# Remote-controlled tracked slope mower

**Who needs it and why**
- Contractors and councils mow road banks, dams and orchards that are too steep for a ride-on mower. Today people do it on foot with trimmers, and they slip.
- They own the machine, run it daily and pay for its repairs. Knives, wheels and drive parts must come off with ordinary hand tools.

**What it is**
- A tracked rotary lawn mower, steered by radio by one person standing clear of the slope.

**Work**
- Cutting width 584 mm.
- Cutting height 40 to 130 mm, set from the transmitter.
- Slopes up to 30 degrees in any direction, at 2.5 km/h or more uphill.
- A six-hour shift on sites without mains power, with short stops only.
- Operator up to 100 m away, with a view of what lies ahead of the machine.
- Rain, dust and wet grass.

**Size and mass**
- At most 1,200 mm wide, for field gates.
- At most 1,100 mm long, for a small trailer.
- At most 700 mm high, for low branches.
- At most 220 kg, and liftable by a workshop crane.

**Safety**
- If power fails, radio contact is lost or the stop button is pressed, the machine stops and stays where it is on the slope.
- The blade is at rest within 5 s of a stop.
- Thrown stones are held back on all sides.

**Business**
- 400 machines a year.
- Selling price under 6,500 euros.
- The maker is a small sheet-metal and welding shop. No single tool may cost more than 3,000 euros, and two fitters assemble the machine.

**Design reasoning**

**What the bank asks of each track**

I size the drive at the 220 kg limit. On 30 degrees the slope pulls back with 220 x 9.81 x sin 30 = 1,079 N, or 540 N per track. The sprocket pulls the track's cords at a radius of 113 mm, so each side needs 61 N m. A skid turn adds to that. At a friction of 0.6 and with 733 mm between the end wheels, I get about 27 N m more on the outer track, 88 in all.

An 800 W motor at 3,000 rpm gives 2.55 N m. Behind a 40:1 worm box at 70 % efficiency that is 71 N m rated, with 128 N m at the peak. The sprocket turns at 75 rpm. With eleven teeth at a 64 mm pitch, the mower runs at 3.2 km/h. A planetary box would waste less, but it costs more, and the price decides for the worm.

At this efficiency the worm does not hold by itself. Each motor therefore has a 2 N m brake that springs close and 24 V opens: 2 x 40 = 80 N m at the sprocket against the 61 needed.

**Where the power comes from**

The blade takes 12 N m at 3,000 rpm, or 3.8 kW. Even at half load, six hours need 11 kWh for the blade alone. At 150 Wh/kg that is a 75 kg battery, a third of the mass limit and too much of the price.

So I take a 4.5 kW vertical-shaft petrol engine with a 2,000 W generator in its flywheel. Climbing at the limit takes 1,079 N x 0.88 m/s = 950 W at the tracks, about 1.6 kW electrical after worm and motor losses. Two 12 V, 20 Ah lead batteries buffer it. The price is that blade and generator share one engine: on a steep climb the blade gets well under its 12 N m, and the operator must slow down in tall grass.

**A deck between the tracks**

A deck ahead of the tracks would cut their path too. But the tracks alone are over 930 mm long and the deck is 736 between its mouths, far beyond 1,100 mm. The deck goes between the tracks. I accept that they run outside the cut, and that the mower cannot trim close to a wall.

The width follows from the knives: 292 mm tip radius, 9 mm of air and a 3 mm skirt put the skirt's outside at 304 mm from the middle. The chassis wall's inner face is at 332, and the 170 mm track is centred at 430.

At axle height the two gearboxes would leave about 450 mm between them, and the deck is 618 wide. I raise the sprockets to 340 mm, so that the raised deck passes 17 mm below the gearboxes. Each track then runs as a triangle.

With the engine fixed to the chassis, a belt would have to follow the whole lift. I bolt the engine to the deck instead, put the cutter straight on its crankshaft and lift both. The cutter is a 4 mm S355 disc with two swinging 42CrMo4 knives, which give way to a stone. Each turns on a bush whose spigot takes its pull off the bolt.

**Lifting 41 kg level**

Engine, deck and cutter weigh about 41 kg. Four 110 mm levers carry them, two on a front cross shaft and two on rear stub axles, with a tie rod on each side to keep them in phase. A rear cross shaft would run through the engine.

Two 1,500 N actuators push 90 mm cranks on the front shaft. At the worst end of travel the arm is 72 mm, so one actuator gives 108 N m against the 44 that the weight asks. If one stalls against the other, the 20 mm shaft sees 1,500 x 0.09 = 135 N m, or 86 MPa. The 100 mm stroke moves the cut from 30 to 152 mm.

The nose hangs on two sprung posts and can ride up about 20 mm. The rear levers take the fore-and-aft load if a lip hits a stump: 1,121 + 1,079 = 2,200 N downhill at 30 degrees when the tracks slip. With the spikes that wet grass calls for they may not slip. Downhill at 30 degrees the drives' peak and the slope then push with 2 x 128 / 0.113 + 1,079 = 3,340 N, and lip, levers, stub axles and actuators must still be checked for that. Skirts reach 9 mm below the knives, with ramps at their ends, and slit rubber flaps close both mouths.

**Frame and wheels from flat sheet**

At 400 a year and 3,000 euros per tool, press dies and moulds are out. The chassis is laser-cut and folded S235: 3 mm walls, track beams and pedestals, and a 2 mm floor and bulkhead. Tabs in slots place the sheets for welding. The floor runs on through each wall to the sprocket pedestal, so that side forces in a skid turn go into the floor and do not bend the wall. The skins are 1.5 mm DC01, screwed into clinch nuts.

The ground wheels are two spun dishes on a turned hub, with 6204 bearings on 20 mm C45 axles. The dishes leave a groove for the track's guide teeth. The front axle slides in slots, 40 mm back for fitting a track and 26 mm forward as it stretches. M10 rods and nuts set it.

The sprocket is sand-cast ductile iron. The pattern has yet to be priced, the teeth stay as cast, and only the hub is machined. Tracks, engine, gearmotors, actuators, lamps and switchgear are bought.

**Stopping without software**

The stop button has two normally closed contacts. One drops the main contactor and lets the track brakes close. The other cuts the ignition and lets a 12 N m spring brake close on the flywheel. I estimate cutter and flywheel at 0.09 kg m², so the blade stops in 0.09 x 314 / 12 = 2.4 s. The receiver has a failsafe for lost radio, but this and the transmitter's stop do act through the control board's software. How the mower stops if that hangs must be settled before release.

The control bay is at the rear, behind the bulkhead. Generator and charging socket join the batteries ahead of the main switch, and every load lies behind it. The engine's leads hang in loops from the battery clamp, which gives them slack for the whole lift.

**Building it and opening it again**

The fitters start from the coated chassis: lift linkage, wheels, gearmotors and shafts, then the tracks with the idlers run back. Each sprocket slides in under its lifted track. Deck, engine, cutter, batteries and controls follow, and the bonnet comes last.

A knife comes off with one bolt and nut. A fixed wheel comes out after two bolts, once the track is off. A sprocket is held by one screw. The gearbox screws come out through holes in the pedestal once sprocket and bearing housing are off.

**Check against the brief**

- Cutting width: met, 584 mm.
- Cutting height: met, 30 to 152 mm. There is no position sensor, so the operator sets it by eye.
- 30 degrees in any direction: missed on wet grass, for the same want of grip as holding on the slope. The torque is there, 61 of 71 N m straight uphill and 88 of the 128 peak in a turn. Spikes make turning harder, but the peak is enough up to a friction of 0.6 x (128 - 61) / 27 = 1.5. Rolling drag, grip, stability across the slope and engine lubrication are to be tested. I estimate that it tips backwards at 48 degrees with the deck up.
- Speed: 3.2 km/h while the drives stay within their rated torque. With the tracks' rolling drag on a 30 degree climb it is to be tested.
- Six-hour shift: to be tested. The generator gives 2.0 kW against the climb's 1.6, but rolling drag, lamps and controls still have to be added. The tank is refilled on site. As drawn it holds about 1.1 litres, little over an hour at half blade load and 0.35 kg/kWh, and less with the drives. It must grow, or the buyer must accept such frequent stops.
- 100 m and forward view: radio and camera are fitted, range to be tested. The transmitter alone can't show the camera's 5.8 GHz video, and the operator would see nothing of what lies ahead. So a video receiver with its own 5 inch screen stands on the transmitter's far edge, clear of the stop button. It has two batteries of three hours each, changed in a short stop, and it adds to the price.
- Rain, dust and wet grass: sealed hatch joint and louvred fans with filter mats, to be tested, as is clogging of deck and mesh.
- Width: met, 1,058 mm over the track tensioners.
- Length: met, 977 mm with the idlers fully forward.
- Height: met, 636 mm over the handle.
- Mass: my first estimate is 170 kg, and adding up the pieces gives about 192. Both are under 220; to be weighed. Two lugs are there for the crane, at 1,079 N each; their strength has to be worked out.
- Holding on the slope: missed on wet grass. The brakes are strong enough, 80 against 61 N m, and lost radio is to be tested. At a friction of 0.6 the tracks hold 0.6 x 220 x 9.81 x cos 30 = 1,121 N against the slope's 1,079, which leaves almost nothing for wet grass. Before release the tracks need steel spikes, which will scar the turf. Their length, their number and their hold in the rubber lugs have to be worked out, with a pull test on a wet bank. The model doesn't have them yet.
- Blade stop: 2.4 s by estimate, to be tested.
- Stones: skirts and flaps, to be tested.
- Hand-tool repairs: met for knives, wheels and drives.
- Tool limit and price: not costed. Folded sheet, spun dishes, worm boxes, lead batteries and the direct-driven cutter serve them. Release needs both costings, and an assembly time to show that two fitters can build 400 a year.

design.py (build123d, millimetres) builds the pieces and their assembly, and ends with product, the parts list, where each made piece names the folder of its shop programs. Its other words: bodies: what moves as one, the first standing still; joins: how the copies of a body hold; joints: a tree, each at 0 in the pose drawn; stops: copies that meet at the end of a range; loops: pins that close a linkage; couples: gears, screws, belts and cables; rolls: how it runs on the floor; springs: their two ends; cables: drawn only; order: each copy with the way it comes from, and how far; show: about six seconds of the product at work; along: threaded on before the wire is fixed; beside: lies by the product; yearly: how many are made in a year; spec: the ratings, loads, sizes and flows of such a product; drives: what moves each axis; tools: tool points with their payload. Part 1 of 4:

FILE: design.py
"""Radio-controlled tracked slope mower, 584 mm cut. x across (+x is its left), y to the rear, z up."""
import math

from build123d import *


SIDES = (1, -1)  # left, right

# Body
HALF = 335  # outer face of the side walls
WALL_T = 3
INNER = HALF - WALL_T
SKIN_T = 1.5  # bonnet, hatch, hoods and covers
BAY_T = 2  # floor, bulkhead and bay sides
NOSE_Y, NOSE_LOW, NOSE_TOP = -459, 298, 436
SLOPE = 20
TOP_Z = 583
CREASE_Y = NOSE_Y + (TOP_Z - NOSE_TOP) / math.tan(math.radians(SLOPE))
SLOPE_LONG = (TOP_Z - NOSE_TOP) / math.sin(math.radians(SLOPE))
CHIN_Z = 276
SEAM_Y = 337  # rear face of the bulkhead
EAVE_Y, TAIL_Y = 410, 512  # the rear cover falls at 45 degrees between them
EAVE_Z = TOP_Z - (TAIL_Y - EAVE_Y)
SILL_Z = 254  # lower edge of the rear bay
FLOOR_Y, FLOOR_Z, FLOOR_LIP = 246, 261, 205  # front edge and underside of the floor, and half the width of its upturned lip
HEEL_Y = 439
CROSS_TUBE, CROSS_WALL = 30, 2
CROSS_TUBES = ((-413, 315), (400, 165))
SCREW_IN = 13  # bonnet screws from the outer skin
NOSE_SCREWS = (324, 405)  # heights
SLOPE_SCREWS = (58, 218, 378)  # distances up the slope
TIE_DOWN = (-380, 297)
TUBE_VENT = (-409, 326, 18, 3)  # y, z, length and height of the slot at the front tube's end
TAB, TAB_PLAY = 30, 0.2  # welded sheets find their places by tabs in slots
BEAM_TABS, PEDESTAL_TABS, FLOOR_TAB, BULKHEAD_TABS = (-170, 200), (300, 218), 290, (-110, 110)
GUSSET_ROOT = 80  # the floor runs on through each wall to the pedestal, and stays the track frame against the side forces of a skid turn
SHELF_TABS, SHORT_TAB, REST_TAB = (-58, 58), 16, 10
VENT_HALF, VENT_Y, VENT_H, VENT_TILT = 113, -401, 52, 4
VENT_PITCH, VENT_ROWS = 28, ((8, 19), (7, 34))
DOME_BACK, DOME_R, DOME_H, DOME_SCREW_X = 105, 64, 46, 50
HOOD_X, HOOD_W, HOOD_Z, HOOD_Y0, HOOD_Y1 = 225, 80, 546, -400, -220
HOOD_STUDS = (110, 220)  # distances up the slope
HOOD_LEAD, LEAD_HOLE = 180, 12
CLINCH_HOLE = {4: 5.4, 5: 6.4, 6: 8.7}  # every screw in sheet has a clinch nut behind it
LAMP_Y, LAMP_Z = -375, 512
HINGE_X, HINGE_W, HINGE_R, HINGE_HOLE, HATCH_OPEN = 225, 50, 4.5, 15, 185.3  # open, it lies by its handle on the vent box
MESH_WINDOW = ((195, 22), (220, 240), (185, 275))
MESH_T, MESH_PITCH, MESH_HOLE, MESH_COUNT, MESH_Y = 2, 12, 9, (37, 21), 148
MESH_STUDS = [(s * 234, y) for s in SIDES for y in (20, 148, 262)]
HANDLE_X, HANDLE_Y, HANDLE_H, HANDLE_D, HANDLE_R, HANDLE_TAP = 57, 302, 53, 10, 16, (13, 16)
FERRULE_H, FERRULE_FLOOR = 10, 3
HANDLE_RISE = HANDLE_H - HANDLE_D / 2 - FERRULE_FLOOR
CATCH_X, CATCH_Y = 275, 300
HATCH_RIM, REST_Y = 14, 297  # its rims land on two rests, which set the seal's squeeze
SEAL_W, SEAL_T, SEAL_SQUEEZE = 15, 4, 0.3  # foam strip under the joint of hatch and rear cover
LEDGE_Y, LEDGE_Z = 316, TOP_Z - SKIN_T - SEAL_T * (1 - SEAL_SQUEEZE)  # the bulkhead's top flange
JOINT_Y = LEDGE_Y + 1 + SEAL_W / 2
COVER_FACE = ((-403, 408), (-152, 496), (-124, 478), (-124, 363), (-372, 353), (-403, 382))  # its lower edge leaves 9 mm to the running lugs
COVER_RISE, COVER_BEVEL = 28, 48
COVER_SCREWS = ((-421, 348), (-89, 390), (-89, 450))
LUG_Y, LUG_Z, LUG_PITCH, LUG_T = 118, 507, 30, 6
MARKER_Y, MARKER_Z, MARKER_PITCH, MARKER_LEAD_Y, MARKER_SPIGOT = 249, 519, 96, 212, 7
SOCKET_Y, SOCKET_Z, SOCKET_PITCH = 408, 517, 48
FAN_Y, FAN_Z, FAN, FAN_PITCH, GUARD_T = 430, 425, 92, 82.5, 5
TRIM = 22
TAIL_SCREWS = ((360, TOP_Z - 13), (TAIL_Y - 13, 290))
STOP_DOWN, SWITCH_X, SWITCH_DOWN = 62, -228, 30  # distances down the rear slope

# Running gear
TRACK_X, TRACK_W, BAND, TREAD, LINKS = 430, 170, 12, 16, 34
WHEEL_R = 72
WHEEL_Z = WHEEL_R + BAND + TREAD
WHEEL_YS = (-339, 11, 394)
WHEEL_W, DISH_T, DISH_GAP = 126, 2.5, 62
WHEEL_HUB_L, WHEEL_HUB_D = 124, 54
AXLE_D, AXLE_THREAD = 20, 12
SPACER_D, STACK_PLAY = 28, 0.5  # the welded beam's width scatters by 0.4; the axle bolts, at 60 N m, draw its cheek in by the play
AXLE_SHORT = 0.8  # shorter than the clamped stack, so that its bolts clamp the spacers
SEAT_DEEP = 14.2  # deeper than the bearing, so that the clamped spacers never load its balls
WHEEL_BEARING = (20, 47, 14, 28.6)  # 6204: bore, outside, width, inner ring's outside
SHAFT_BEARING = (25, 47, 12, 32)  # 6005
SEAT_PRESS, HOUSING_PRESS = 0.03, 0.02  # P7 where the outer ring turns, N7 where it stands
BEAM_X, BEAM_TOP, BEAM_LOW = 503, 179, 60
BOX_Y, BOX_LONG, BOX_LOW, BOX_T, BOX_TAB_X = 205, 210, 65, 2, 361  # closes the beam between its rear wheels against twist
IDLER_TRAVEL, IDLER_RESERVE = 40, 26  # back from where the track is taut, and the slot's room ahead for a track that has stretched
IDLER_PLAY = 0.5
YOKE_T, YOKE_BACK, YOKE_H, ROD_OFF = 5, 28, 25.5, 16
ROD_D, ROD_L, ROD_THREAD, ROD_TIP = 10, 140, 118, 4
BRACKET_Y, BRACKET_T = -238, 6
DRIVE_Y, DRIVE_Z = 175, 340
SPROCKET_R, SPROCKET_TIP, SPROCKET_W, SPROCKET_HUB, TEETH, SPOKE_AT = 107, 121, 22, 36, 11, 40
PEDESTAL_X, PEDESTAL_Y0, PEDESTAL_Y1 = 390, 55, 335
DRAIN_D, DRAIN_IN = 12, 14  # at both ends of the well behind each pedestal, ahead of and behind the beam box
HOUSING_PCD, HOUSING_PILOT, HOUSING_L, HOUSING_FLANGE, HOUSING_HOLE = 72, 50, 15, 7, 7
SHAFT_D, KEY_W, KEY_H, KEY_L, KEY_SUNK, KEY_TOP = 25, 8, 7, 32, 4, 15.8  # DIN 6885 A 8 x 7
WORM_W, WORM_HUB, WORM_PCD, WORM_PILOT, WORM_CENTRES, WORM_FLANGE = 103, 112, 95, 80, 63, 95  # size 63 worm box
WORM_X = INNER - WORM_W / 2
MOTOR_L, BRAKE_L, MOTOR_PLUG_Y, BRAKE_PLUG = 102, 32, 76, (24, 50, 16)
WASHER_T = 5

# Lift: cut height 30 to 150
PIVOT_YS, PIVOT_Z = (-336, 80), 311
LEVER, LEVER_T, LIFT_ANGLE = 110, 8, 20
TIE_ARM, TIE_T = 105, 5
CRANK, CRANK_T = 90, 5
CROSS_SHAFT_D, BOSS_L, BOSS_D, BOSS_BORE = 20, 18, 28, 14
CROSS_SHAFT_HALF = HALF - BOSS_L - 1.5
LEVER_XS = (220, 205)  # front, rear
STUB_D, STUB_SHOULDER, STUB_END = 25, 239, 195  # the rear cranks turn on stub axles, and the engine stands between them
CRANK_HUB_D, CRANK_HUB_L, CRANK_HUB_SPIGOT = 35, 36, 30
CRANK_BUSH = (20, 23, 16.5, 30, 1.5)  # bore, outside, length, flange and its thickness
POST_X, TRUNNION, JOURNAL_D, POST_D, POST_L, FOOT_T, FOOT_PITCH = 245, 22, 12, 12, 152, 5, 56
POST_THREAD, SPRING_OUTSIDE, SPRING_WIRE, SPRING_COILS, SPRING_FREE = 34, 23, 3, 16, 112
FLOAT_STOP, STOP_TUBE, STOP_WALL = 85, 16, 1.5  # a sleeve on each post ends the nose's float after 20 mm
ACTUATOR_X, ACTUATOR_Y, ACTUATOR_Z = 288, -81, 396
ACTUATOR_SHUT, ACTUATOR_STROKE, EYE_W, PIN_D = 205, 100, 20, 8
SHELF_Z = 366
SHELF_Y = ACTUATOR_Y + 14

# Deck and cutter
CUT = 584
DECK_T, DECK_Z, DECK_Y = 2.5, 228, -15
MOUTH, LIP, LIP_RETURN = 368, 50, 25  # from the blade's axis to the flaps: below the lips the deck is open, and their tongues swing in short of the knives
SKIRT, SKIRT_T, SKID_ANGLE = 108, 3, 30  # to 9 below the knives; their ends are ramps that lift the deck over a hump
DECK_HALF, BELLY, SKIRT_X, SKIRT_BEND = 304, 40, 292, 15  # wide beside the knives, and drawn in where they pass the tensioners
DECK_LAND, SKIRT_TABS = 5, (-200, 200)
RIB_X, RIB_T, RIB_H, RIB_ENDS, RIB_TABS = 179, 5, 22, (-275, 243), (-200, 200)  # the ribs carry the engine and drag the deck
FLAP_W, FLAP_H, FLAP_T, FLAP_SLIT, FLAP_SLIT_W, TONGUES = 612, 128, 4, 78, 2, 8
FLAP_BOLTS, FLAP_PITCH, FLAP_BOLT_DOWN = 11, 56, 18
ENGINE_PLATE_T, ENGINE_PCD, ENGINE_PILOT = 5, 203, 60
ENGINE_Z = DECK_Z + ENGINE_PLATE_T
CRANK_SHOULDER, CRANK_END = 37, 80  # below the engine's foot
EXHAUST, EXHAUST_HOLE = (-125, -165), 36  # it blows down into the air of the knives
ENGINE_PLUGS, ENGINE_PLUG_Y, ENGINE_PLUG_Z = (-44, -24), 130, 113  # generator and harness
HUB_L, HUB_PCD, HUB_PILOT, HUB_PILOT_L, HUB_FLANGE = 51, 62, 40, 4.5, 10
DISC_T, KNIFE_T, KNIFE_R, KNIFE_W, KNIFE_BEVEL, KNIFE_LAND = 4, 4, 175, 56, 30, 0.5
HUB_Z = ENGINE_Z - CRANK_SHOULDER - HUB_L
DISC_Z = HUB_Z + HUB_PILOT_L - DISC_T
KNIFE_PLAY, BUSH_D, BUSH_FLANGE, BUSH_BODY, BUSH_SPIGOT = 0.5, 30, 3, 20, 15
KNIFE_ROOT, KNIFE_DROP, KNIFE_BEND, KNIFE_RADIUS, WING = 25, 12, 25, 10, 16  # cranked down, so that its bolt stays above the cut
KNIFE_TIP = math.sqrt((CUT / 2) ** 2 - (KNIFE_W / 2) ** 2) - KNIFE_R

# Electrics, at (x, z) on the bulkhead
BATTERY = (181, 77, 167)  # 12 V 20 Ah
BATTERY_PAD = 5
BATTERY_Y = SEAM_Y - BAY_T - BATTERY_PAD - BATTERY[1] / 2
BATTERY_TOP = FLOOR_Z + BAY_T + BATTERY[2]
STAY_X, STAY_Y, STAY_L = BATTERY[0] + 6.5, 268, 190
CLAMP_Y, CLAMP_Z = BATTERY_Y - BATTERY[1] / 2 - BAY_T, BATTERY_TOP + BATTERY_PAD
DRIVER_AT, DRIVER_HOLES = (10, 435), (186, 100)
REGULATOR_AT, REGULATOR, REGULATOR_HOLES = (-200, 469), (170, 74, 62), (186, 56)  # at (x, y) on the floor, under the inlet fan
CONTACTOR_AT, CONTACTOR_HOLES = (-120, 300), 66
RAIL_AT, RAIL_HOLES = (-215, 440), 160
CHARGE_X, BREAKER_X, BLOCK_X = -276, -238, -172
DUCT_AT, DUCT, DUCT_HOLES = (65, 285), (220, 25, 40), 180
RECEIVER_AT, RECEIVER_HOLES = (150, 335), 56
BOARD_AT, BOARD, BOARD_HOLES, BOARD_T, STANDOFF = (215, 435), (140, 100), (130, 90), 1.6, 10
BOARD_PLUGS = {  # (u, v) on the board's edge; u is the mower's -x
    "engine": (47, 50), "right lift": (27, 50), "right lights": (13, 50), "left lights": (-13, 50), "left lift": (-27, 50), "camera": (-41, 50),
    "stop": (70, 18), "driver": (70, -16), "receiver": (46, -50), "supply": (-14, -50), "coil": (14, -50), "fan": (-70, -20), "brakes": (-70, 0)}
POLE_PITCH, POLE_Y = 146, BATTERY_Y + 20
POLE_X = (BATTERY[0] + POLE_PITCH) / 2  # the outer poles
POLE_H, FUSE_REACH, FUSE_H = 12, 30, 33
PLUS_XS = (POLE_X - POLE_PITCH, -POLE_X)  # of the left and the right battery
GROMMET_Z, MOTOR_LEAD_X, HARNESS_XS = 548, 280, (240, 200)
GENERATOR_LEAD, STARTER_LEAD, CHARGE_LEAD, BRAKE_LEAD = (-280, 290), (-108, 482), (-287, 510), (305, 510)
GROMMETS = [*[(x, GROMMET_Z) for x in (MOTOR_LEAD_X, -MOTOR_LEAD_X, POLE_X, PLUS_XS[1] + FUSE_REACH, *HARNESS_XS)], GENERATOR_LEAD, STARTER_LEAD, CHARGE_LEAD, BRAKE_LEAD]
COUPLER, COUPLER_Y, COUPLER_ZS = (50, 16, 14), -20, (540, 558)  # the plugs of the bonnet's lamps and camera, on the side walls
TIE_UP, TIE_XS, TIE_REACH = 300, (295, -295, 265), 14  # cable ties under the bonnet
LOOP_TIE_XS, LOOP_TIE_Z = (STARTER_LEAD[0], -35), CLAMP_Z - 15  # on the battery clamp; the engine's leads hang from them
LOOP_LOW, GENERATOR_LOW = 297, 265  # the bottom of their U; the thick generator lead hangs deeper, to keep its bend at the lowest cut
TRANSMITTER_AT = (900, -150, 0)


def sin(degrees):
    return math.sin(math.radians(degrees))


def cos(degrees):
    return math.cos(math.radians(degrees))


def tan(degrees):
    return math.tan(math.radians(degrees))


def circle_of(diameter, count, first=0, centre=(0, 0)):
    """Places on a bolt circle."""
    return [(centre[0] + diameter / 2 * cos(first + 360 * k / count), centre[1] + diameter / 2 * sin(first + 360 * k / count)) for k in range(count)]


def grid_of(centre, wide, high=0):
    """Two or four places about a centre."""
    return [(centre[0] + i * wide / 2, centre[1] + j * high / 2) for i in SIDES for j in (SIDES if high else (0,))]


def row_of(pitch, count):
    return [pitch * (k - (count - 1) / 2) for k in range(count)]


def slope_z(y):
    """Height of the bonnet's skin."""
    return NOSE_TOP + (y - NOSE_Y) * tan(SLOPE)


def lift_arm(pivot_y, length, ahead=0):
    """(y, z) of the end of an arm that stands so many degrees ahead of the lift lever."""
    return pivot_y + length * cos(LIFT_ANGLE + ahead), PIVOT_Z + length * sin(LIFT_ANGLE + ahead)


UP, DOWN, FRONT, REAR = (0, 0, 1), (0, 0, -1), (0, -1, 0), (0, 1, 0)
SIDE = Plane.YZ  # (y, z), toward +x
BACK = Plane((0, 0, 0), (1, 0, 0), FRONT)  # (x, z), toward the front
BONNET = Plane((0, NOSE_Y, NOSE_TOP), (1, 0, 0), (0, -sin(SLOPE), cos(SLOPE)))  # (x, distance up the slope), outward
VENT = Plane((0, VENT_Y, slope_z(VENT_Y)), (1, 0, 0), (0, -sin(VENT_TILT), cos(VENT_TILT)))  # from the foot of the vent box's face
TAIL = Plane((0, EAVE_Y, TOP_Z), (1, 0, 0), (0, sin(45), cos(45)))  # (x, distance down the rear slope), outward
HINGE_Y, HINGE_Z = CREASE_Y - HINGE_R * tan(SLOPE / 2), TOP_Z + HINGE_R
HINGE_UP = SLOPE_LONG + HINGE_R * tan(SLOPE / 2) - HINGE_HOLE  # its screws' distance up the slope
BONNET_SCREWS = [(NOSE_Y + SCREW_IN, z) for z in NOSE_SCREWS] + [tuple(BONNET.from_local_coords((0, s, -SCREW_IN)))[1:] for s in SLOPE_SCREWS]
HINGE_SCREW_XS = [s * HINGE_X + k * HINGE_HOLE for s in SIDES for k in SIDES]
WORM_SCREWS = circle_of(WORM_PCD, 4, 45, (DRIVE_Y, DRIVE_Z))
HOUSING_SCREWS = circle_of(HOUSING_PCD, 4, 0, (DRIVE_Y, DRIVE_Z))
ENGINE_BOLTS = circle_of(ENGINE_PCD, 3, 90)
HANGERS = [(s * POST_X, *lift_arm(PIVOT_YS[0], LEVER)) for s in SIDES]
REAR_EYE = lift_arm(PIVOT_YS[1], LEVER)
BELLY_END = BELLY + (DECK_HALF - SKIRT_X) / tan(SKIRT_BEND)
CRANK_FACE = LEVER_XS[1] - LEVER_T / 2
FOOT_BOLTS = [(x + k * FOOT_PITCH / 2, y) for x, y, z in HANGERS for k in SIDES]
SPRING_L = HANGERS[0][2] - TRUNNION / 2 - DECK_Z - FOOT_T
ROD_EYE = lift_arm(PIVOT_YS[0], CRANK, 90)
ACTUATOR_OPEN = math.dist(ROD_EYE, (ACTUATOR_Y, ACTUATOR_Z))
ACTUATOR_WAY = (0, (ROD_EYE[0] - ACTUATOR_Y) / ACTUATOR_OPEN, (ROD_EYE[1] - ACTUATOR_Z) / ACTUATOR_OPEN)
BAY_SCREWS = [*grid_of(DRIVER_AT, *DRIVER_HOLES), *grid_of(CONTACTOR_AT, CONTACTOR_HOLES), *grid_of(RECEIVER_AT, RECEIVER_HOLES),
              *grid_of(DUCT_AT, DUCT_HOLES)]
FLAP_SLITS = row_of(FLAP_W / TONGUES, TONGUES - 1)
BOARD_SCREWS = [(u, s * BOARD_HOLES[1] / 2) for u in row_of(BOARD_HOLES[0] / 2, 3) for s in SIDES]
STANDOFFS = [(BOARD_AT[0] - u, BOARD_AT[1] + v) for u, v in BOARD_SCREWS]
FAN_SCREWS = grid_of((FAN_Y, FAN_Z), FAN_PITCH, FAN_PITCH)
REGULATOR_SCREWS = grid_of(REGULATOR_AT, *REGULATOR_HOLES)
FOOTED = (Align.CENTER, Align.CENTER, Align.MIN)


# Features

def outline(points):
    """A closed sketch through (u, v), or (u, v, corner radius)."""
    with BuildSketch() as sketch:
        Polygon(*[p[:2] for p in points], align=None)
        for u, v, radius in [p for p in points if len(p) == 3]:
            fillet(sketch.vertices().sort_by_distance((u, v, 0))[0], radius)
    return sketch.face()


def box_outline(u0, v0, u1, v1, radius=0):
    return [(u, v, radius) if radius else (u, v) for u, v in ((u0, v0), (u1, v0), (u1, v1), (u0, v1))]


def both_ways(half):
    """An outline that is symmetric about u = 0, from its half."""
    return [*half, *[(-p[0], *p[1:]) for p in reversed(half)]]


def plate(plane, points, thickness, mode=Mode.ADD):
    extrude(plane * outline(points), amount=thickness, dir=plane.z_dir, mode=mode)


def turned(profile, plane=Plane.XY, mode=Mode.ADD):
    """Revolves (radius, height) about the plane's normal."""
    revolve(plane * (Plane.XZ * outline(profile)), Axis(plane.origin, plane.z_dir), mode=mode)


def pegs(plane, points, diameter, height, mode=Mode.ADD):
    with Locations(*[plane.location * Pos(*p) for p in points]):
        Cylinder(diameter / 2, height, align=FOOTED, mode=mode)


def holes(plane, points, diameter, depth):
    pegs(plane, points, diameter, depth, Mode.SUBTRACT)


def tabs(plane, us, edge, long, deep, thickness):
    """Tabs on the edge v = edge of the sheet that lies on the plane."""
    for u in us:
        plate(plane, box_outline(u - long / 2, edge, u + long / 2, edge + deep), thickness)


def slots(plane, points, long, wide, depth):
    """For tabs that are so long in u and so wide in v."""
    with Locations(*[plane.location * Pos(*p) for p in points]):
        Box(long + TAB_PLAY, wide + TAB_PLAY, depth, align=FOOTED, mode=Mode.SUBTRACT)


def tapped_blind(plane, diameter, pitch, thread, drilled):
    """A tapped hole into the plane, with its drill's point."""
    core = (diameter - pitch) / 2
    turned([(0, 0), (diameter / 2, 0), (diameter / 2, thread), (core, thread), (core, drilled), (0, drilled + core / tan(59))], plane, Mode.SUBTRACT)


def ring(inside, outside, low, high, edge=0.0):
    """The profile of a sleeve, with its outer edges broken."""
    if not edge:
        return box_outline(inside / 2, low, outside / 2, high)
    return [(inside / 2, low), (outside / 2 - edge, low), (outside / 2, low + edge), (outside / 2, high - edge), (outside / 2 - edge, high), (inside / 2, high)]


def setback(thickness, angle=90):
    """From a bend's sharp outer corner to where it begins; the inside radius is one thickness."""
    return 2 * thickness * tan(abs(angle) / 2)


def fold(plane, a, b, angle, thickness, radius=0):
    """Bends the sheet that lies on the plane at its edge from a to b, which has the sheet on its right; a positive angle folds toward the
    plane's normal. Gives the plane of the flange: u along the edge from a, v away from the bend."""
    start, end, up = plane.from_local_coords(a), plane.from_local_coords(b), plane.z_dir * thickness
    along = (end - start).normalized()
    inside = plane.z_dir * (radius or thickness)
    hinge = Axis(start + (up + inside if angle > 0 else -inside), along if angle > 0 else -along)
    revolve(Face(Wire.make_polygon([start, end, end + up, start + up])), hinge, abs(angle))
    turn = Axis((0, 0, 0), hinge.direction)
    return Plane(hinge.position + (start - hinge.position).rotate(turn, abs(angle)), along, plane.z_dir.rotate(turn, abs(angle)))


def flange(plane, a, b, angle, thickness, height, mitres=(0, 0), corner=0):
    """A fold with a flat of that height beyond it; mitres draw its free corners in."""
    leaf, long = fold(plane, a, b, angle, thickness), math.dist(a, b)
    tip = (corner,) if corner else ()
    plate(leaf, [(0, 0), (long, 0), (long - mitres[1], height, *tip), (mitres[0], height, *tip)], thickness)
    return leaf


def on_leaf(leaf, *points):
    """Points of the piece as (u, v) on a flange, with their corner radii."""
    return [(*tuple(leaf.to_local_coords(Vector(p[:3])))[:2], *p[3:]) for p in points]


def roof(z):
    """(-x, y), looking down from that height."""
    return Plane((0, 0, z), (-1, 0, 0), DOWN)


# Chassis

def idler_slot():
    with BuildSketch() as slot:
        with Locations((WHEEL_YS[0] + (IDLER_TRAVEL - IDLER_RESERVE) / 2, WHEEL_Z)):
            RectangleRounded(IDLER_TRAVEL + IDLER_RESERVE + AXLE_D, AXLE_D + IDLER_PLAY, 4)
    return slot.face()


def make_side_wall():
    toe = [(-397, BEAM_LOW, 22), (-403, 120, 25), (-298, 222, 35), (-298, CHIN_Z, 25)]
    with BuildPart() as wall:
        plate(SIDE, [(NOSE_Y - 1, CHIN_Z, 30), (NOSE_Y - 1, slope_z(NOSE_Y - 1), 14), (CREASE_Y, TOP_Z, 10), (SEAM_Y, TOP_Z), (SEAM_Y, SILL_Z),
                     (HEEL_Y, SILL_Z), (HEEL_Y, BEAM_LOW, 25), *toe], WALL_T)
        plate(SIDE, [(-392, 380, 10), (-392, 408, 10), (-160, 485, 10), (-132, 470, 10), (-132, 380, 10)], WALL_T, Mode.SUBTRACT)  # service window behind the side cover
        extrude(SIDE * idler_slot(), amount=WALL_T, mode=Mode.SUBTRACT)
        holes(SIDE, [(y, WHEEL_Z) for y in WHEEL_YS[1:]], AXLE_D + 0.3, WALL_T)
        holes(SIDE, [(DRIVE_Y, DRIVE_Z)], WORM_PILOT + 0.3, WALL_T)
        holes(SIDE, [*WORM_SCREWS, *grid_of((LUG_Y, LUG_Z), LUG_PITCH)], 9, WALL_T)
        holes(SIDE, [(PIVOT_YS[0], PIVOT_Z)], 22.3, WALL_T)
        holes(SIDE, [(PIVOT_YS[1], PIVOT_Z)], STUB_D + 0.3, WALL_T)
        holes(SIDE, BONNET_SCREWS, 7, WALL_T)
        holes(SIDE, [TIE_DOWN], 12, WALL_T)
        holes(SIDE, [(MARKER_LEAD_Y, MARKER_Z)], MARKER_SPIGOT, WALL_T)  # the marker lamp's lead
        holes(SIDE, COVER_SCREWS, CLINCH_HOLE[5], WALL_T)
        holes(SIDE, grid_of((MARKER_Y, MARKER_Z), MARKER_PITCH), CLINCH_HOLE[4], WALL_T)
        slots(SIDE, [TUBE_VENT[:2]], *TUBE_VENT[2:], WALL_T)
        slots(SIDE, [(y, BEAM_TOP - WALL_T / 2) for y in BEAM_TABS], TAB, WALL_T, WALL_T)
        slots(SIDE, zip((PEDESTAL_Y0 + WALL_T / 2, PEDESTAL_Y1 - WALL_T / 2), PEDESTAL_TABS), WALL_T, TAB, WALL_T)
        slots(SIDE, [(FLOOR_TAB, FLOOR_Z + BAY_T / 2)], GUSSET_ROOT, BAY_T, WALL_T)
        slots(SIDE, [(SHELF_Y + y, SHELF_Z + CRANK_T / 2) for y in SHELF_TABS], SHORT_TAB, CRANK_T, WALL_T)
        slots(SIDE, [(BRACKET_Y + BRACKET_T / 2, WHEEL_Z)], BRACKET_T, SHORT_TAB, WALL_T)
        slots(SIDE, [(REST_Y, TOP_Z - HATCH_RIM - WALL_T / 2)], REST_TAB, WALL_T, WALL_T)
    return wall.part


def make_cross_tube():
    with BuildPart() as tube:
        with BuildSketch(SIDE):
            RectangleRounded(CROSS_TUBE, CROSS_TUBE, 2 * CROSS_WALL)
            RectangleRounded(CROSS_TUBE - 2 * CROSS_WALL, CROSS_TUBE - 2 * CROSS_WALL, CROSS_WALL, mode=Mode.SUBTRACT)
        extrude(amount=INNER, both=True)
        holes(roof(2 * CROSS_WALL - CROSS_TUBE / 2), [(0, 0)], 5, 2 * CROSS_WALL)  # vent and drain
    return tube.part


def make_left_beam():
    front, rear, edge, top = -307, WHEEL_YS[2], BEAM_X - setback(WALL_T), roof(BEAM_TOP)
    with BuildPart() as beam:
        plate(top, box_outline(-edge, front, -HALF, rear), WALL_T)
        for y in BEAM_TABS:
            plate(top, box_outline(-HALF, y - TAB / 2, -INNER, y + TAB / 2), WALL_T)
        slots(top, [(-BOX_TAB_X, BOX_Y + s * (BOX_LONG - BOX_T) / 2) for s in SIDES], TAB, BOX_T, WALL_T)
        holes(top, [(-BOX_TAB_X, y) for y in (PEDESTAL_Y0 + DRAIN_IN, PEDESTAL_Y1 - DRAIN_IN)], DRAIN_D, WALL_T)  # drains
        for y, deep in ((front, 32), (rear, 10)):  # room for the track's guide teeth
            plate(top, box_outline(-TRACK_X - 35, y - deep, -TRACK_X + 35, y + deep, 6), WALL_T, Mode.SUBTRACT)
        cheek = fold(top, (-edge, front), (-edge, rear), 90, WALL_T)
        high = BEAM_TOP - setback(WALL_T)
        shape = [(front, high), (rear, high), (463, 122, 45), (457, BEAM_LOW, 28), (-389, BEAM_LOW, 25), (-397, 116, 35)]
        plate(cheek, on_leaf(cheek, *[(BEAM_X, *p) for p in shape]), WALL_T)
        extrude(SIDE.offset(BEAM_X - WALL_T) * idler_slot(), amount=WALL_T, mode=Mode.SUBTRACT)
        holes(SIDE.offset(BEAM_X - WALL_T), [(y, WHEEL_Z) for y in WHEEL_YS[1:]], AXLE_D + 0.3, WALL_T)
        slots(SIDE.offset(BEAM_X - WALL_T), [(BRACKET_Y + BRACKET_T / 2, WHEEL_Z)], BRACKET_T, SHORT_TAB, WALL_T)
    return beam.part


def mirrored(piece):
    with BuildPart() as other:
        add(mirror(piece, Plane.YZ, mode=Mode.PRIVATE))
    return other.part


def make_right_beam():
    return mirrored(make_left_beam())


def make_beam_box():
    under, wide, edge = Plane.XY.offset(BOX_LOW), BEAM_X - WALL_T, BOX_LONG / 2 - setback(BOX_T)
    top, foot = BEAM_TOP - WALL_T, BOX_LOW + setback(BOX_T)
    with BuildPart() as box:  # y = 0 in its middle
        plate(under, box_outline(HALF, -edge, wide, edge), BOX_T)
        for s in SIDES:
            a, b, y = (HALF, s * edge), (wide, s * edge), s * BOX_LONG / 2
            web = fold(under, *((a, b) if s > 0 else (b, a)), 90, BOX_T)
            shape = [(HALF, foot), (HALF, top), (wide - WALL_T, top), (wide, top - WALL_T), (wide, foot)]
            for points in (shape, box_outline(BOX_TAB_X - TAB / 2, top, BOX_TAB_X + TAB / 2, BEAM_TOP)):
                plate(web, on_leaf(web, *[(x, y, z) for x, z in points]), BOX_T)
        holes(under, grid_of((TRACK_X, 0), 100, 150), 10, BOX_T)  # drains
    return box.part


def make_left_pedestal():
    face = Plane((PEDESTAL_X, 0, 0), (0, -1, 0), (-1, 0, 0))
    front, rear, leg = PEDESTAL_Y0 + setback(WALL_T), PEDESTAL_Y1 - setback(WALL_T), PEDESTAL_X - HALF - setback(WALL_T)
    front_top, rear_top, crown = 350, 258, DRIVE_Z + 65
    through = SIDE.offset(PEDESTAL_X - WALL_T)
    with BuildPart() as pedestal:
        plate(through, [(front, BEAM_TOP), (rear, BEAM_TOP), (rear, rear_top), (DRIVE_Y + 42, crown, 25), (DRIVE_Y - 30, crown, 25), (front, front_top)], WALL_T)
        tabs(flange(face, (-front, front_top), (-front, BEAM_TOP), 90, WALL_T, leg), [front_top - PEDESTAL_TABS[0]], leg, TAB, WALL_T, WALL_T)
        tabs(flange(face, (-rear, BEAM_TOP), (-rear, rear_top), 90, WALL_T, leg), [PEDESTAL_TABS[1] - BEAM_TOP], leg, TAB, WALL_T, WALL_T)
        holes(through, [(DRIVE_Y, DRIVE_Z)], HOUSING_PILOT + 1, WALL_T)  # the housing finds its place on the shaft before it is screwed tight
        holes(through, WORM_SCREWS, 15, WALL_T)  # the gearbox screws pass here
        holes(through, [(PIVOT_YS[1], PIVOT_Z)], CRANK_BUSH[0] + 0.3, WALL_T)  # for the stub axle's pilot
        holes(through, HOUSING_SCREWS, CLINCH_HOLE[6], WALL_T)
        slots(through, [(FLOOR_TAB, FLOOR_Z + BAY_T / 2)], TAB, BAY_T, WALL_T)
    return pedestal.part


def make_right_pedestal():
    return mirrored(make_left_pedestal())


def make_tension_bracket():
    with BuildPart() as bracket:
        plate(Plane.XY, [(0, -18), (26, -18, 6), (26, 18, 6), (0, 18)], BRACKET_T)
        plate(Plane.XY, box_outline(-WALL_T, -SHORT_TAB / 2, 0, SHORT_TAB / 2), BRACKET_T)
        holes(Plane.XY, [(ROD_OFF + IDLER_PLAY, 0)], ROD_D + 0.5, BRACKET_T)
    return bracket.part


def make_floor():
    under, front = Plane.XY.offset(FLOOR_Z), FLOOR_Y + setback(BAY_T)
    widths = [(HALF, GUSSET_ROOT), (PEDESTAL_X - WALL_T, TAB), (PEDESTAL_X, TAB)]
    gusset = [*[(x, FLOOR_TAB - wide / 2) for x, wide in widths], *[(x, FLOOR_TAB + wide / 2) for x, wide in reversed(widths)], (INNER, FLOOR_TAB + GUSSET_ROOT / 2)]
    with BuildPart() as floor:  # nothing stands under it where the deck comes up
        plate(under, both_ways([(INNER, front), *gusset, (INNER, SEAM_Y + 1), (HALF - BAY_T, SEAM_Y + 1), (HALF - BAY_T, TAIL_Y - 2)]), BAY_T)
        flange(under, (FLOOR_LIP, front), (-FLOOR_LIP, front), 90, BAY_T, 20, corner=3)
        slots(under, [(x, SEAM_Y - BAY_T / 2) for x in BULKHEAD_TABS], TAB, BAY_T, BAY_T)
        holes(under, grid_of((0, STAY_Y), 2 * STAY_X), 8, BAY_T)
        holes(under, REGULATOR_SCREWS, CLINCH_HOLE[4], BAY_T)
        holes(under, [(x, TAIL_Y - 25) for x in (-60, 280)], 6, BAY_T)  # drains
    return floor.part


def make_bulkhead():
    face, high = BACK.offset(-SEAM_Y), LEDGE_Z - setback(BAY_T)
    with BuildPart() as bulkhead:
        plate(face, box_outline(-INNER, FLOOR_Z + BAY_T, INNER, high), BAY_T)
        tabs(face, BULKHEAD_TABS, FLOOR_Z, TAB, BAY_T, BAY_T)
        flange(face, (6 - INNER, high), (INNER - 6, high), 90, BAY_T, SEAM_Y - LEDGE_Y - setback(BAY_T), corner=3)
        holes(face, GROMMETS, 25, BAY_T)
        holes(face, STANDOFFS, 4.2, BAY_T)
        holes(face, [*BAY_SCREWS, *grid_of(RAIL_AT, RAIL_HOLES)], CLINCH_HOLE[4], BAY_T)
    return bulkhead.part


def make_bay_side():
    inset = SKIN_T + 0.5
    with BuildPart() as side:
        plate(SIDE, [(SEAM_Y, SILL_Z), (TAIL_Y - inset, SILL_Z), (TAIL_Y - inset, EAVE_Z - 3, 5), (EAVE_Y - 3, TOP_Z - inset, 5), (SEAM_Y, TOP_Z - inset)], BAY_T)
        holes(SIDE, [(FAN_Y, FAN_Z)], FAN - 4, BAY_T)
        holes(SIDE, FAN_SCREWS, 4.5, BAY_T)
        holes(SIDE, [(SOCKET_Y, SOCKET_Z)], 24, BAY_T)
        holes(SIDE, grid_of((SOCKET_Y, SOCKET_Z), SOCKET_PITCH), CLINCH_HOLE[4], BAY_T)
        holes(SIDE, TAIL_SCREWS, CLINCH_HOLE[5], BAY_T)
    return side.part


def make_pivot_boss():
    r, bore = BOSS_D / 2, BOSS_BORE / 2
    with BuildPart() as boss:  # z = 0 is the wall's outer face
        turned([(bore, 0), (10.5, 0), (11, 0.5), (11, WALL_T), (r, WALL_T), (r, BOSS_L - 0.5), (r - 0.5, BOSS_L), (bore + 0.5, BOSS_L), (bore, BOSS_L - 0.5)])
    return boss.part


def make_actuator_shelf():
    reach = INNER - ACTUATOR_X + EYE_W / 2 + 1 + CRANK_T + 8
    with BuildPart() as shelf:  # y = 0 lies under the middle of the lugs
        plate(Plane.XY, [(0, -75), (12, -75, 3), (reach, -32, 10), (reach, 32, 10), (12, 75, 3), (0, 75)], CRANK_T)
        for y in SHELF_TABS:
            plate(Plane.XY, box_outline(-WALL_T, y - SHORT_TAB / 2, 0, y + SHORT_TAB / 2), CRANK_T)
        slots(Plane.XY, grid_of((INNER - ACTUATOR_X, 0), EYE_W + 2 + CRANK_T), CRANK_T, TAB, CRANK_T)
    return shelf.part


def make_hatch_rest():
    with BuildPart() as rest:
        plate(roof(0), [(0, -9), (0, 9), (-12, 9, 4), (-12, -9, 4)], WALL_T)
        plate(roof(0), box_outline(0, -REST_TAB / 2, WALL_T, REST_TAB / 2), WALL_T)
    return rest.part


def make_actuator_lug():
    foot = SHELF_Z + CRANK_T - ACTUATOR_Z
    with BuildPart() as lug:
        plate(SIDE, [(-11, foot), (39, foot), (39, foot + 6), (5, 11, 9), (-11, 11, 9)], CRANK_T)
        tabs(SIDE, [SHELF_Y - ACTUATOR_Y], foot - CRANK_T, TAB, CRANK_T, CRANK_T)
        holes(SIDE, [(0, 0)], PIN_D + 0.3, CRANK_T)
    return lug.part


# Running gear

DISH_INSIDE = [(WHEEL_HUB_D / 2 + 0.1, DISH_T), (54, DISH_T, 6), (WHEEL_R - DISH_T, 11, 5), (WHEEL_R - DISH_T, (WHEEL_W - DISH_GAP) / 2)]


def make_wheel_dish():
    bore, knee, heel, rim = DISH_INSIDE
    lean = math.degrees(math.atan2(heel[1] - knee[1], heel[0] - knee[0]))
    outside = [(WHEEL_R, rim[1]), (WHEEL_R, heel[1] - DISH_T * tan(45 - lean / 2), heel[2] + DISH_T), (knee[0] + DISH_T * tan(lean / 2), 0, knee[2] + DISH_T), (bore[0], 0)]
    with BuildPart() as dish:
        turned(DISH_INSIDE + outside)
    return dish.part


def wheel_hub(stock):
    end, seat, r = WHEEL_HUB_L / 2, (WHEEL_BEARING[1] - SEAT_PRESS) / 2 - stock, WHEEL_HUB_D / 2
    half = [(21, end - SEAT_DEEP), (seat, end - SEAT_DEEP), (seat, end - 0.5 - stock), (seat + 0.5 + stock, end), (r - 0.5, end), (r, end - 0.5), (r, DISH_GAP / 2), (r + 1, DISH_GAP / 2)]
    with BuildPart() as hub:
        turned(half + [(u, -v) for u, v in reversed(half)])
    return hub.part


def make_wheel_hub():
    return wheel_hub(0)


AXLE_FIT, AXLE_TAP = AXLE_D - 0.04, (29, 35)  # g6 once it is plated; depths of thread and drill


def axle(length):
    with BuildPart() as bar:
        turned(ring(0, AXLE_FIT, -length / 2, length / 2, 1))
        for way in SIDES:
            tapped_blind(Plane((0, 0, way * length / 2), z_dir=(0, 0, -way)), AXLE_THREAD, 1.75, *AXLE_TAP)
    return bar.part


def make_axle():
    return axle(BEAM_X - INNER - STACK_PLAY - AXLE_SHORT)


def make_idler_axle():
    return axle(BEAM_X - INNER + 2 * IDLER_PLAY)


def spacer(length, inside=21, outside=SPACER_D):
    with BuildPart() as sleeve:
        turned(ring(inside, outside, 0, length, 0.3))
    return sleeve.part


def make_inner_spacer():
    return spacer(TRACK_X - WHEEL_HUB_L / 2 - HALF)


def make_bearing_spacer():
    return spacer(WHEEL_HUB_L - 2 * WHEEL_BEARING[2])


def make_outer_spacer():
    return spacer(BEAM_X - WALL_T - TRACK_X - WHEEL_HUB_L / 2 - STACK_PLAY)


def make_sprocket_spacer():
    return spacer(TRACK_X - SPROCKET_HUB / 2 - PEDESTAL_X - HOUSING_L, 26, 32)


def make_tension_yoke():
    edge, w = YOKE_BACK - setback(YOKE_T), 20
    with BuildPart() as yoke:  # about the axle; the rod runs toward +y
        plate(Plane.XY, [(-w, -17, 3), (w, -17, 3), (w, edge), (-w, edge)], YOKE_T)
        flange(Plane.XY, (-w, edge), (w, edge), 90, YOKE_T, YOKE_H - setback(YOKE_T), corner=3)
        holes(Plane.XY, [(0, 0)], 12.5, YOKE_T)
        holes(BACK.offset(-YOKE_BACK), [(0, ROD_OFF)], ROD_D + 0.2, YOKE_T)
    return yoke.part


def make_tension_rod():
    with BuildPart() as rod:  # M10 from its far end
        turned(ring(0, ROD_D, 0, ROD_L, 1))
    return rod.part


def sprocket_window(grow):
    with BuildSketch() as window:
        Circle(SPROCKET_R - 17 + grow)
        Circle(36 - grow, mode=Mode.SUBTRACT)
        with PolarLocations(0, 3):
            Rectangle(SPROCKET_R, 34 - 2 * grow, align=(Align.MIN, Align.CENTER), mode=Mode.SUBTRACT)
        fillet(window.vertices(), 12 + grow)
    return window.faces().sort_by(Axis.X)[0]


def sprocket_casting(stock):
    """Parted at z = 0, with 2 degrees of draft; the hub's faces stand proud by the stock."""
    half, web, rim = SPROCKET_W / 2, 8, SPROCKET_R - 12
    draft, hub = half * tan(2), SPROCKET_HUB / 2 + stock
    upper = [(SPROCKET_R - draft, half, 2), (rim + 2, half, 3), (rim - 2, web, 3), (28, web, 3), (27, hub), (0, hub)]

    def tooth(z):
        less = draft * abs(z) / (half - 2)
        return Plane.XY.offset(z) * outline([(rim + 3, less - 15), (SPROCKET_R, less - 14), (SPROCKET_TIP - less, less - 6, 4), (SPROCKET_TIP - less, 6 - less, 4), (SPROCKET_R, 14 - less), (rim + 3, 15 - less)])

    with BuildPart() as casting:
        turned([(SPROCKET_R, 0), *upper, *[(p[0], -p[1], *p[2:]) for p in reversed(upper)]])
        one = loft([tooth(z) for z in (2.5 - half, 0, half - 2.5)], ruled=True, mode=Mode.PRIVATE)
        with PolarLocations(0, TEETH):
            add(one)
        window = loft([Plane.XY.offset(z) * sprocket_window(abs(z) * tan(2)) for z in (-half, 0, half)], ruled=True, mode=Mode.PRIVATE)
        with PolarLocations(0, 3, SPOKE_AT):
            add(window, mode=Mode.SUBTRACT)
    return casting.part


def keyed_bore(low, high):
    r = SHAFT_D / 2
    turned([(0, low), (r + 0.5, low), (r, low + 0.5), (r, high - 0.5), (r + 0.5, high), (0, high)], mode=Mode.SUBTRACT)
    plate(Plane.XY.offset(low), box_outline(0, -KEY_W / 2, KEY_TOP, KEY_W / 2), high - low, Mode.SUBTRACT)


def make_sprocket():
    with BuildPart() as sprocket:
        add(sprocket_casting(0))
        keyed_bore(-SPROCKET_HUB / 2, SPROCKET_HUB / 2)
    return sprocket.part


SHAFT_FLOAT = 0.8  # each way in the gearbox's hollow shaft, for the tolerance of the welded pedestal
SHAFT_INNER_END = WORM_X - WORM_HUB / 2 - 5.5  # the drive shaft's z is the mower's x
SHAFT_OUTER_END = TRACK_X + SPROCKET_HUB / 2 - 0.5
SHAFT_COLLAR = (WORM_X + WORM_HUB / 2 + SHAFT_FLOAT, PEDESTAL_X + HOUSING_L - SHAFT_BEARING[2])
SHAFT_GROOVE = WORM_X - WORM_HUB / 2 - SHAFT_FLOAT - 1.3  # DIN 471 25 x 1.2
SHAFT_KEYS, SHAFT_TAP = (WORM_X + 28, TRACK_X - 0.5), (23, 28)

def make_drive_shaft():
    r, (c0, c1), low, high = SHAFT_D / 2 - 0.01, SHAFT_COLLAR, SHAFT_INNER_END, SHAFT_OUTER_END
    with BuildPart() as shaft:
        turned([(0, low), (r - 1, low), (r, low + 1), (r, c0), (14.5, c0), (15, c0 + 0.5), (15, c1 - 0.5), (14.5, c1), (r, c1), (r, high - 0.5), (r - 0.5, high), (0, high)])
        turned(ring(23.9, SHAFT_D, SHAFT_GROOVE, SHAFT_GROOVE + 1.3), mode=Mode.SUBTRACT)
        with BuildSketch(SIDE.offset(SHAFT_D / 2 - KEY_SUNK)):
            with Locations(*[(0, z) for z in SHAFT_KEYS]):
                SlotOverall(KEY_L, KEY_W, rotation=90)
        extrude(amount=KEY_SUNK, mode=Mode.SUBTRACT)
        tapped_blind(roof(high), 10, 1.5, *SHAFT_TAP)
    return shaft.part


def make_bearing_housing():
    seat, r = (SHAFT_BEARING[1] - HOUSING_PRESS) / 2, HOUSING_PILOT / 2
    with BuildPart() as housing:  # z = 0 on the pedestal
        turned([(20, -WALL_T), (r - 0.5, -WALL_T), (r, 0.5 - WALL_T), (r, 0), (42, 0), (42.5, 0.5), (42.5, HOUSING_FLANGE - 0.5), (42, HOUSING_FLANGE), (29, HOUSING_FLANGE), (29, HOUSING_L - 0.5), (28.5, HOUSING_L),
                (seat + 0.5, HOUSING_L), (seat, HOUSING_L - 0.5), (seat, HOUSING_L - SHAFT_BEARING[2]), (20, HOUSING_L - SHAFT_BEARING[2])])
        holes(Plane.XY, circle_of(HOUSING_PCD, 4), HOUSING_HOLE, HOUSING_FLANGE)
    return housing.part


def make_shaft_washer():
    with BuildPart() as washer:
        Cylinder(22, WASHER_T, align=FOOTED)
        holes(Plane.XY, [(0, 0)], 10.5, WASHER_T)
    return washer.part


# Lift

CROSS_SHAFT_TAP = (19, 24)


def make_cross_shaft():
    with BuildPart() as shaft:
        Cylinder(CROSS_SHAFT_D / 2, 2 * CROSS_SHAFT_HALF)
        for way in SIDES:
            tapped_blind(Plane((0, 0, way * CROSS_SHAFT_HALF), z_dir=(0, 0, -way)), 10, 1.5, *CROSS_SHAFT_TAP)
    return shaft.part


def bell_crank(bore, r):
    with BuildPart() as crank:
        plate(Plane.XY.offset(-LEVER_T / 2), [(-r, -r, r - 1), (LEVER + 15, -15, 14), (LEVER + 15, 14, 14), (20, 20, 25), (12, TIE_ARM + 13, 11), (-13, TIE_ARM + 13, 11)], LEVER_T)
        for place, d in (((0, 0), bore + 0.3), ((LEVER, 0), JOURNAL_D + 0.1), ((0, TIE_ARM), PIN_D + 0.1)):
            holes(Plane.XY.offset(-LEVER_T / 2), [place], d, LEVER_T)
    return crank.part


def make_bell_crank():
    return bell_crank(CROSS_SHAFT_D, 21)


def make_rear_crank():
    return bell_crank(CRANK_HUB_SPIGOT, 26)


def make_crank_hub():
    r, bore, spigot, end = CRANK_HUB_D / 2, CRANK_BUSH[1] / 2, CRANK_HUB_SPIGOT / 2, CRANK_HUB_L
    with BuildPart() as hub:  # z = 0 is the crank's inner face
        turned([(bore, 0.5), (bore + 0.5, 0), (spigot - 0.5, 0), (spigot, 0.5), (spigot, LEVER_T), (r, LEVER_T), (r, end - 0.5), (r - 0.5, end), (bore + 0.5, end), (bore, end - 0.5)])
    return hub.part


STUB_GROOVE = CRANK_FACE - CRANK_BUSH[4] - 1.6  # DIN 471 20 x 1.2; the stub axle's z is the mower's x


def make_stub_axle():
    r, journal, seat = STUB_D / 2, CRANK_BUSH[0] / 2 - 0.02, PEDESTAL_X - WALL_T
    with BuildPart() as stub:
        turned([(0, STUB_END), (journal - 1, STUB_END), (journal, STUB_END + 1), (journal, STUB_SHOULDER), (r, STUB_SHOULDER), (r, seat), (journal, seat), (journal, PEDESTAL_X - 0.5),
                (journal - 0.5, PEDESTAL_X), (0, PEDESTAL_X)])
        turned(ring(19, STUB_D, STUB_GROOVE, STUB_GROOVE + 1.3), mode=Mode.SUBTRACT)
    return stub.part


def make_actuator_crank():
    with BuildPart() as crank:
        plate(Plane.XY.offset(-CRANK_T / 2), [(-21, -20, 19), (21, -20, 19), (11, CRANK + 11, 10), (-11, CRANK + 11, 10)], CRANK_T)
        for place, d in (((0, 0), CROSS_SHAFT_D + 0.3), ((0, CRANK), PIN_D + 0.3)):
            holes(Plane.XY.offset(-CRANK_T / 2), [place], d, CRANK_T)
    return crank.part


def make_tie_rod():
    span = PIVOT_YS[1] - PIVOT_YS[0]
    with BuildPart() as rod:
        with BuildSketch(SIDE):
            with Locations((span / 2, 0)):
                SlotCenterToCenter(span, 22)
        extrude(amount=TIE_T / 2, both=True)
        holes(SIDE.offset(-TIE_T / 2), [(0, 0), (span, 0)], PIN_D + 0.1, TIE_T)
    return rod.part


TRUNNION_NECK = POST_X - LEVER_XS[0] - LEVER_T / 2 - 0.5  # from the post to the shoulder
TRUNNION_GROOVE = TRUNNION_NECK + LEVER_T + 1  # DIN 6799 9
TRUNNION_HEEL, TRUNNION_END = 13, TRUNNION_GROOVE + 5


def make_trunnion():
    r, end = JOURNAL_D / 2, TRUNNION_END
    with BuildPart() as trunnion:  # the journal points to +z, the post runs along y
        plate(Plane.XY.offset(-TRUNNION_HEEL), box_outline(-TRUNNION / 2, -TRUNNION / 2, TRUNNION / 2, TRUNNION / 2), TRUNNION_HEEL + TRUNNION_NECK)
        turned([(0, TRUNNION_NECK), (r, TRUNNION_NECK), (r, end - 0.5), (r - 0.5, end), (0, end)])
        turned(ring(9, JOURNAL_D, TRUNNION_GROOVE, TRUNNION_GROOVE + 1.15), mode=Mode.SUBTRACT)
        bore, half = (POST_D + 0.3) / 2, TRUNNION / 2
        turned([(0, -half), (bore + 1, -half), (bore, 1 - half), (bore, half - 1), (bore + 1, half), (0, half)], BACK, Mode.SUBTRACT)
    return trunnion.part


def make_hanger_post():
    with BuildPart() as post:
        turned(ring(0, POST_D, 0, POST_L, 1))
    return post.part


def make_hanger_foot():
    with BuildPart() as foot:
        plate(Plane.XY, box_outline(-38, -16, 38, 16, 8), FOOT_T)
        holes(Plane.XY, [(0, 0)], POST_D + 0.2, FOOT_T)
        holes(Plane.XY, grid_of((0, 0), FOOT_PITCH), 6.6, FOOT_T)
    return foot.part


def make_float_stop():
    with BuildPart() as sleeve:
        turned(ring(STOP_TUBE - 2 * STOP_WALL, STOP_TUBE, 0, FLOAT_STOP))
    return sleeve.part


def make_hanger_spring():
    with BuildPart() as spring:
        turned(ring(SPRING_OUTSIDE - 2 * SPRING_WIRE, SPRING_OUTSIDE, 0, SPRING_L))
    return spring.part


# Deck and cutter

def make_deck():
    edge, top, side, belly = MOUTH - setback(DECK_T), roof(0), SKIRT_X + DECK_LAND, DECK_HALF + DECK_LAND
    wide, high, turned_in = side - 1, LIP - 2 * setback(DECK_T), SKIRT_X - SKIRT_T - 0.2
    with BuildPart() as deck:  # about the blade axis, z = 0 on top
        plate(top, both_ways([(side, -edge), (side, -BELLY_END), (belly, -BELLY), (belly, BELLY), (side, BELLY_END), (side, edge)]), DECK_T)
        for s in SIDES:
            lip = flange(top, (-s * wide, s * edge), (s * wide, s * edge), 90, DECK_T, high)
            holes(lip, [(wide + x, FLAP_BOLT_DOWN - setback(DECK_T)) for x in row_of(FLAP_PITCH, FLAP_BOLTS)], 6.6, DECK_T)
            flange(lip, (wide - turned_in, high), (wide + turned_in, high), 90, DECK_T, LIP_RETURN - setback(DECK_T), corner=3)
        under = Plane.XY.offset(-DECK_T)
        holes(under, [(0, 0)], ENGINE_PILOT + 10, DECK_T)
        holes(under, ENGINE_BOLTS, 9, DECK_T)
        holes(under, [EXHAUST], EXHAUST_HOLE, DECK_T)
        holes(under, [(x, y - DECK_Y) for x, y in FOOT_BOLTS], 6.6, DECK_T)
        slots(under, [(s * (SKIRT_X - SKIRT_T / 2), y) for s in SIDES for y in SKIRT_TABS], SKIRT_T, TAB, DECK_T)
        slots(under, [(s * (RIB_X + RIB_T / 2), y) for s in SIDES for y in RIB_TABS], RIB_T, TAB, DECK_T)
    return deck.part


def make_deck_skirt():
    t, face, top, end = SKIRT_T, Plane((DECK_HALF, 0, 0), (0, -1, 0), (-1, 0, 0)), -DECK_T, MOUTH - DECK_T
    convex, concave = setback(t, SKIRT_BEND), setback(t, SKIRT_BEND) / 2
    flat, taper, start = BELLY - convex, (DECK_HALF - SKIRT_X) / sin(SKIRT_BEND) - convex - concave, BELLY_END + concave
    shape = [(start, top), (end - t, top), (end, top - t), (end, -LIP), (end - (SKIRT - LIP) / tan(SKID_ANGLE), -SKIRT, 60), (start, -SKIRT)]
    with BuildPart() as skirt:  # about the blade axis, z = 0 on the deck's top
        plate(face, box_outline(-flat, -SKIRT, flat, top), t)
        for s, tab in zip(SIDES, SKIRT_TABS):
            a, b = (s * flat, top), (s * flat, -SKIRT)
            slant = flange(face, *((a, b) if s > 0 else (b, a)), SKIRT_BEND, t, taper)
            runner = fold(slant, (0, taper), (SKIRT - DECK_T, taper), -SKIRT_BEND, t)
            plate(runner, on_leaf(runner, *[(SKIRT_X, -s * p[0], *p[1:]) for p in shape]), t)
            plate(runner, on_leaf(runner, *[(SKIRT_X, *p) for p in box_outline(tab - TAB / 2, top, tab + TAB / 2, 0)]), t)
    return skirt.part


def make_hanger_rib():
    (front, rear), y, z, face = RIB_ENDS, REAR_EYE[0] - DECK_Y, REAR_EYE[1] - DECK_Z, SIDE.offset(-RIB_T / 2)
    with BuildPart() as rib:  # about the blade axis, z = 0 on the deck's top
        plate(face, [(front, 0), (rear, 0), (rear, RIB_H), (y + 18, z + 21, 20), (y - 12, z + 21, 20), (y - 95, RIB_H, 40), (front + 100, RIB_H), (front, 12, 5)], RIB_T)
        tabs(face, RIB_TABS, -DECK_T, TAB, DECK_T, RIB_T)
        holes(face, [(y, z)], 22.3, RIB_T)
        holes(face, [(y - 14, 52)], 52, RIB_T)
    return rib.part


def make_engine_plate():
    with BuildPart() as seat:
        Cylinder(125, ENGINE_PLATE_T, align=FOOTED)
        holes(Plane.XY, [(0, 0)], ENGINE_PILOT + 0.3, ENGINE_PLATE_T)
        holes(Plane.XY, ENGINE_BOLTS, 9, ENGINE_PLATE_T)
    return seat.part


def make_flap():
    with BuildPart() as flap:
        plate(BACK, box_outline(-FLAP_W / 2, -FLAP_H, FLAP_W / 2, 0, 2), FLAP_T)
        with BuildSketch(BACK):
            with Locations(*[(x, -FLAP_H) for x in FLAP_SLITS]):
                Rectangle(FLAP_SLIT_W, 2 * FLAP_SLIT)
        extrude(amount=FLAP_T, mode=Mode.SUBTRACT)
        holes(BACK, [(x, -FLAP_BOLT_DOWN) for x in row_of(FLAP_PITCH, FLAP_BOLTS)], 6.6, FLAP_T)
    return flap.part


def make_blade_hub():
    r, seat, top = HUB_PILOT / 2, HUB_PILOT_L, HUB_PILOT_L + HUB_FLANGE
    with BuildPart() as hub:
        turned([(0, 0), (r - 0.5, 0), (r, 0.5), (r, seat), (39, seat), (39.5, seat + 0.5), (39.5, top - 0.5), (39, top), (23, top, 2), (23, HUB_L - 1), (22, HUB_L), (0, HUB_L)])
        keyed_bore(0, HUB_L)
        holes(Plane.XY.offset(seat), circle_of(HUB_PCD, 4, 45), 8, HUB_FLANGE)  # M8
    return hub.part


def make_blade_disc():
    with BuildPart() as disc:
        Cylinder(KNIFE_R + 24, DISC_T, align=FOOTED)
        holes(Plane.XY, [(0, 0)], HUB_PILOT + 0.2, DISC_T)
        holes(Plane.XY, circle_of(HUB_PCD, 4, 45), 9, DISC_T)
        holes(Plane.XY, circle_of(2 * KNIFE_R, 2), BUSH_SPIGOT + 0.2, DISC_T)
        holes(Plane.XY, circle_of(250, 6, 30), 96, DISC_T)
    return disc.part


KNIFE_ARC = 2 * KNIFE_RADIUS + KNIFE_T  # the radii of both bends of the crank together
KNIFE_SLANT = (KNIFE_DROP - KNIFE_ARC * (1 - cos(KNIFE_BEND))) / sin(KNIFE_BEND)
KNIFE_HEEL = KNIFE_ROOT + KNIFE_ARC * sin(KNIFE_BEND) + KNIFE_SLANT * cos(KNIFE_BEND)  # where the low blade begins


def make_knife():
    w, neck, back, low = KNIFE_W / 2, 20, 7, Plane.XY.offset(-KNIFE_DROP)
    with BuildPart() as knife:  # about its pivot, z = 0 under its root
        plate(Plane.XY, [(-22, -neck, neck - 1), (KNIFE_ROOT, -neck), (KNIFE_ROOT, neck), (-22, neck, neck - 1)], KNIFE_T)
        holes(Plane.XY, [(0, 0)], BUSH_BODY + 0.4, KNIFE_T)
        slant = fold(Plane.XY, (KNIFE_ROOT, neck), (KNIFE_ROOT, -neck), -KNIFE_BEND, KNIFE_T, KNIFE_RADIUS)
        plate(slant, box_outline(0, 0, 2 * neck, KNIFE_SLANT), KNIFE_T)
        fold(slant, (0, KNIFE_SLANT), (2 * neck, KNIFE_SLANT), KNIFE_BEND, KNIFE_T, KNIFE_RADIUS)
        plate(low, [(KNIFE_HEEL, -neck), (KNIFE_HEEL + 8, -w), (KNIFE_TIP, -w), (KNIFE_TIP, back), (KNIFE_HEEL + 13, back, 4), (KNIFE_HEEL, neck)], KNIFE_T)
        wing = fold(low, (KNIFE_HEEL + 20, back), (KNIFE_TIP, back), KNIFE_BEND, KNIFE_T, KNIFE_RADIUS)  # lifts the grass and blows the clippings out
        plate(wing, [(0, 0), (KNIFE_TIP - KNIFE_HEEL - 20, 0), (KNIFE_TIP - KNIFE_HEEL - 20, WING, 3), (0, WING, 3)], KNIFE_T)
        bevel = [(-w, KNIFE_LAND), ((KNIFE_T - KNIFE_LAND) / tan(KNIFE_BEVEL) - w, KNIFE_T), (-w, KNIFE_T)]
        plate(SIDE.offset(KNIFE_HEEL), [(y, z - KNIFE_DROP) for y, z in bevel], KNIFE_TIP - KNIFE_HEEL, Mode.SUBTRACT)  # the cutting edge
    return knife.part


BUSH_SEAT = KNIFE_T + KNIFE_PLAY
BUSH_TOP = BUSH_SEAT + DISC_T - 0.5


def make_knife_bush():
    r, body, spigot, low = BUSH_D / 2, BUSH_BODY / 2, BUSH_SPIGOT / 2, -BUSH_FLANGE
    with BuildPart() as bush:  # z = 0 under the knife; its spigot takes the knife's pull off the bolt
        turned([(5.25, low), (r - 0.5, low), (r, low + 0.5), (r, 0), (body, 0), (body, BUSH_SEAT - 0.3), (body - 0.3, BUSH_SEAT), (spigot, BUSH_SEAT), (spigot, BUSH_TOP - 0.3),
                (spigot - 0.3, BUSH_TOP), (5.25, BUSH_TOP)])
    return bush.part
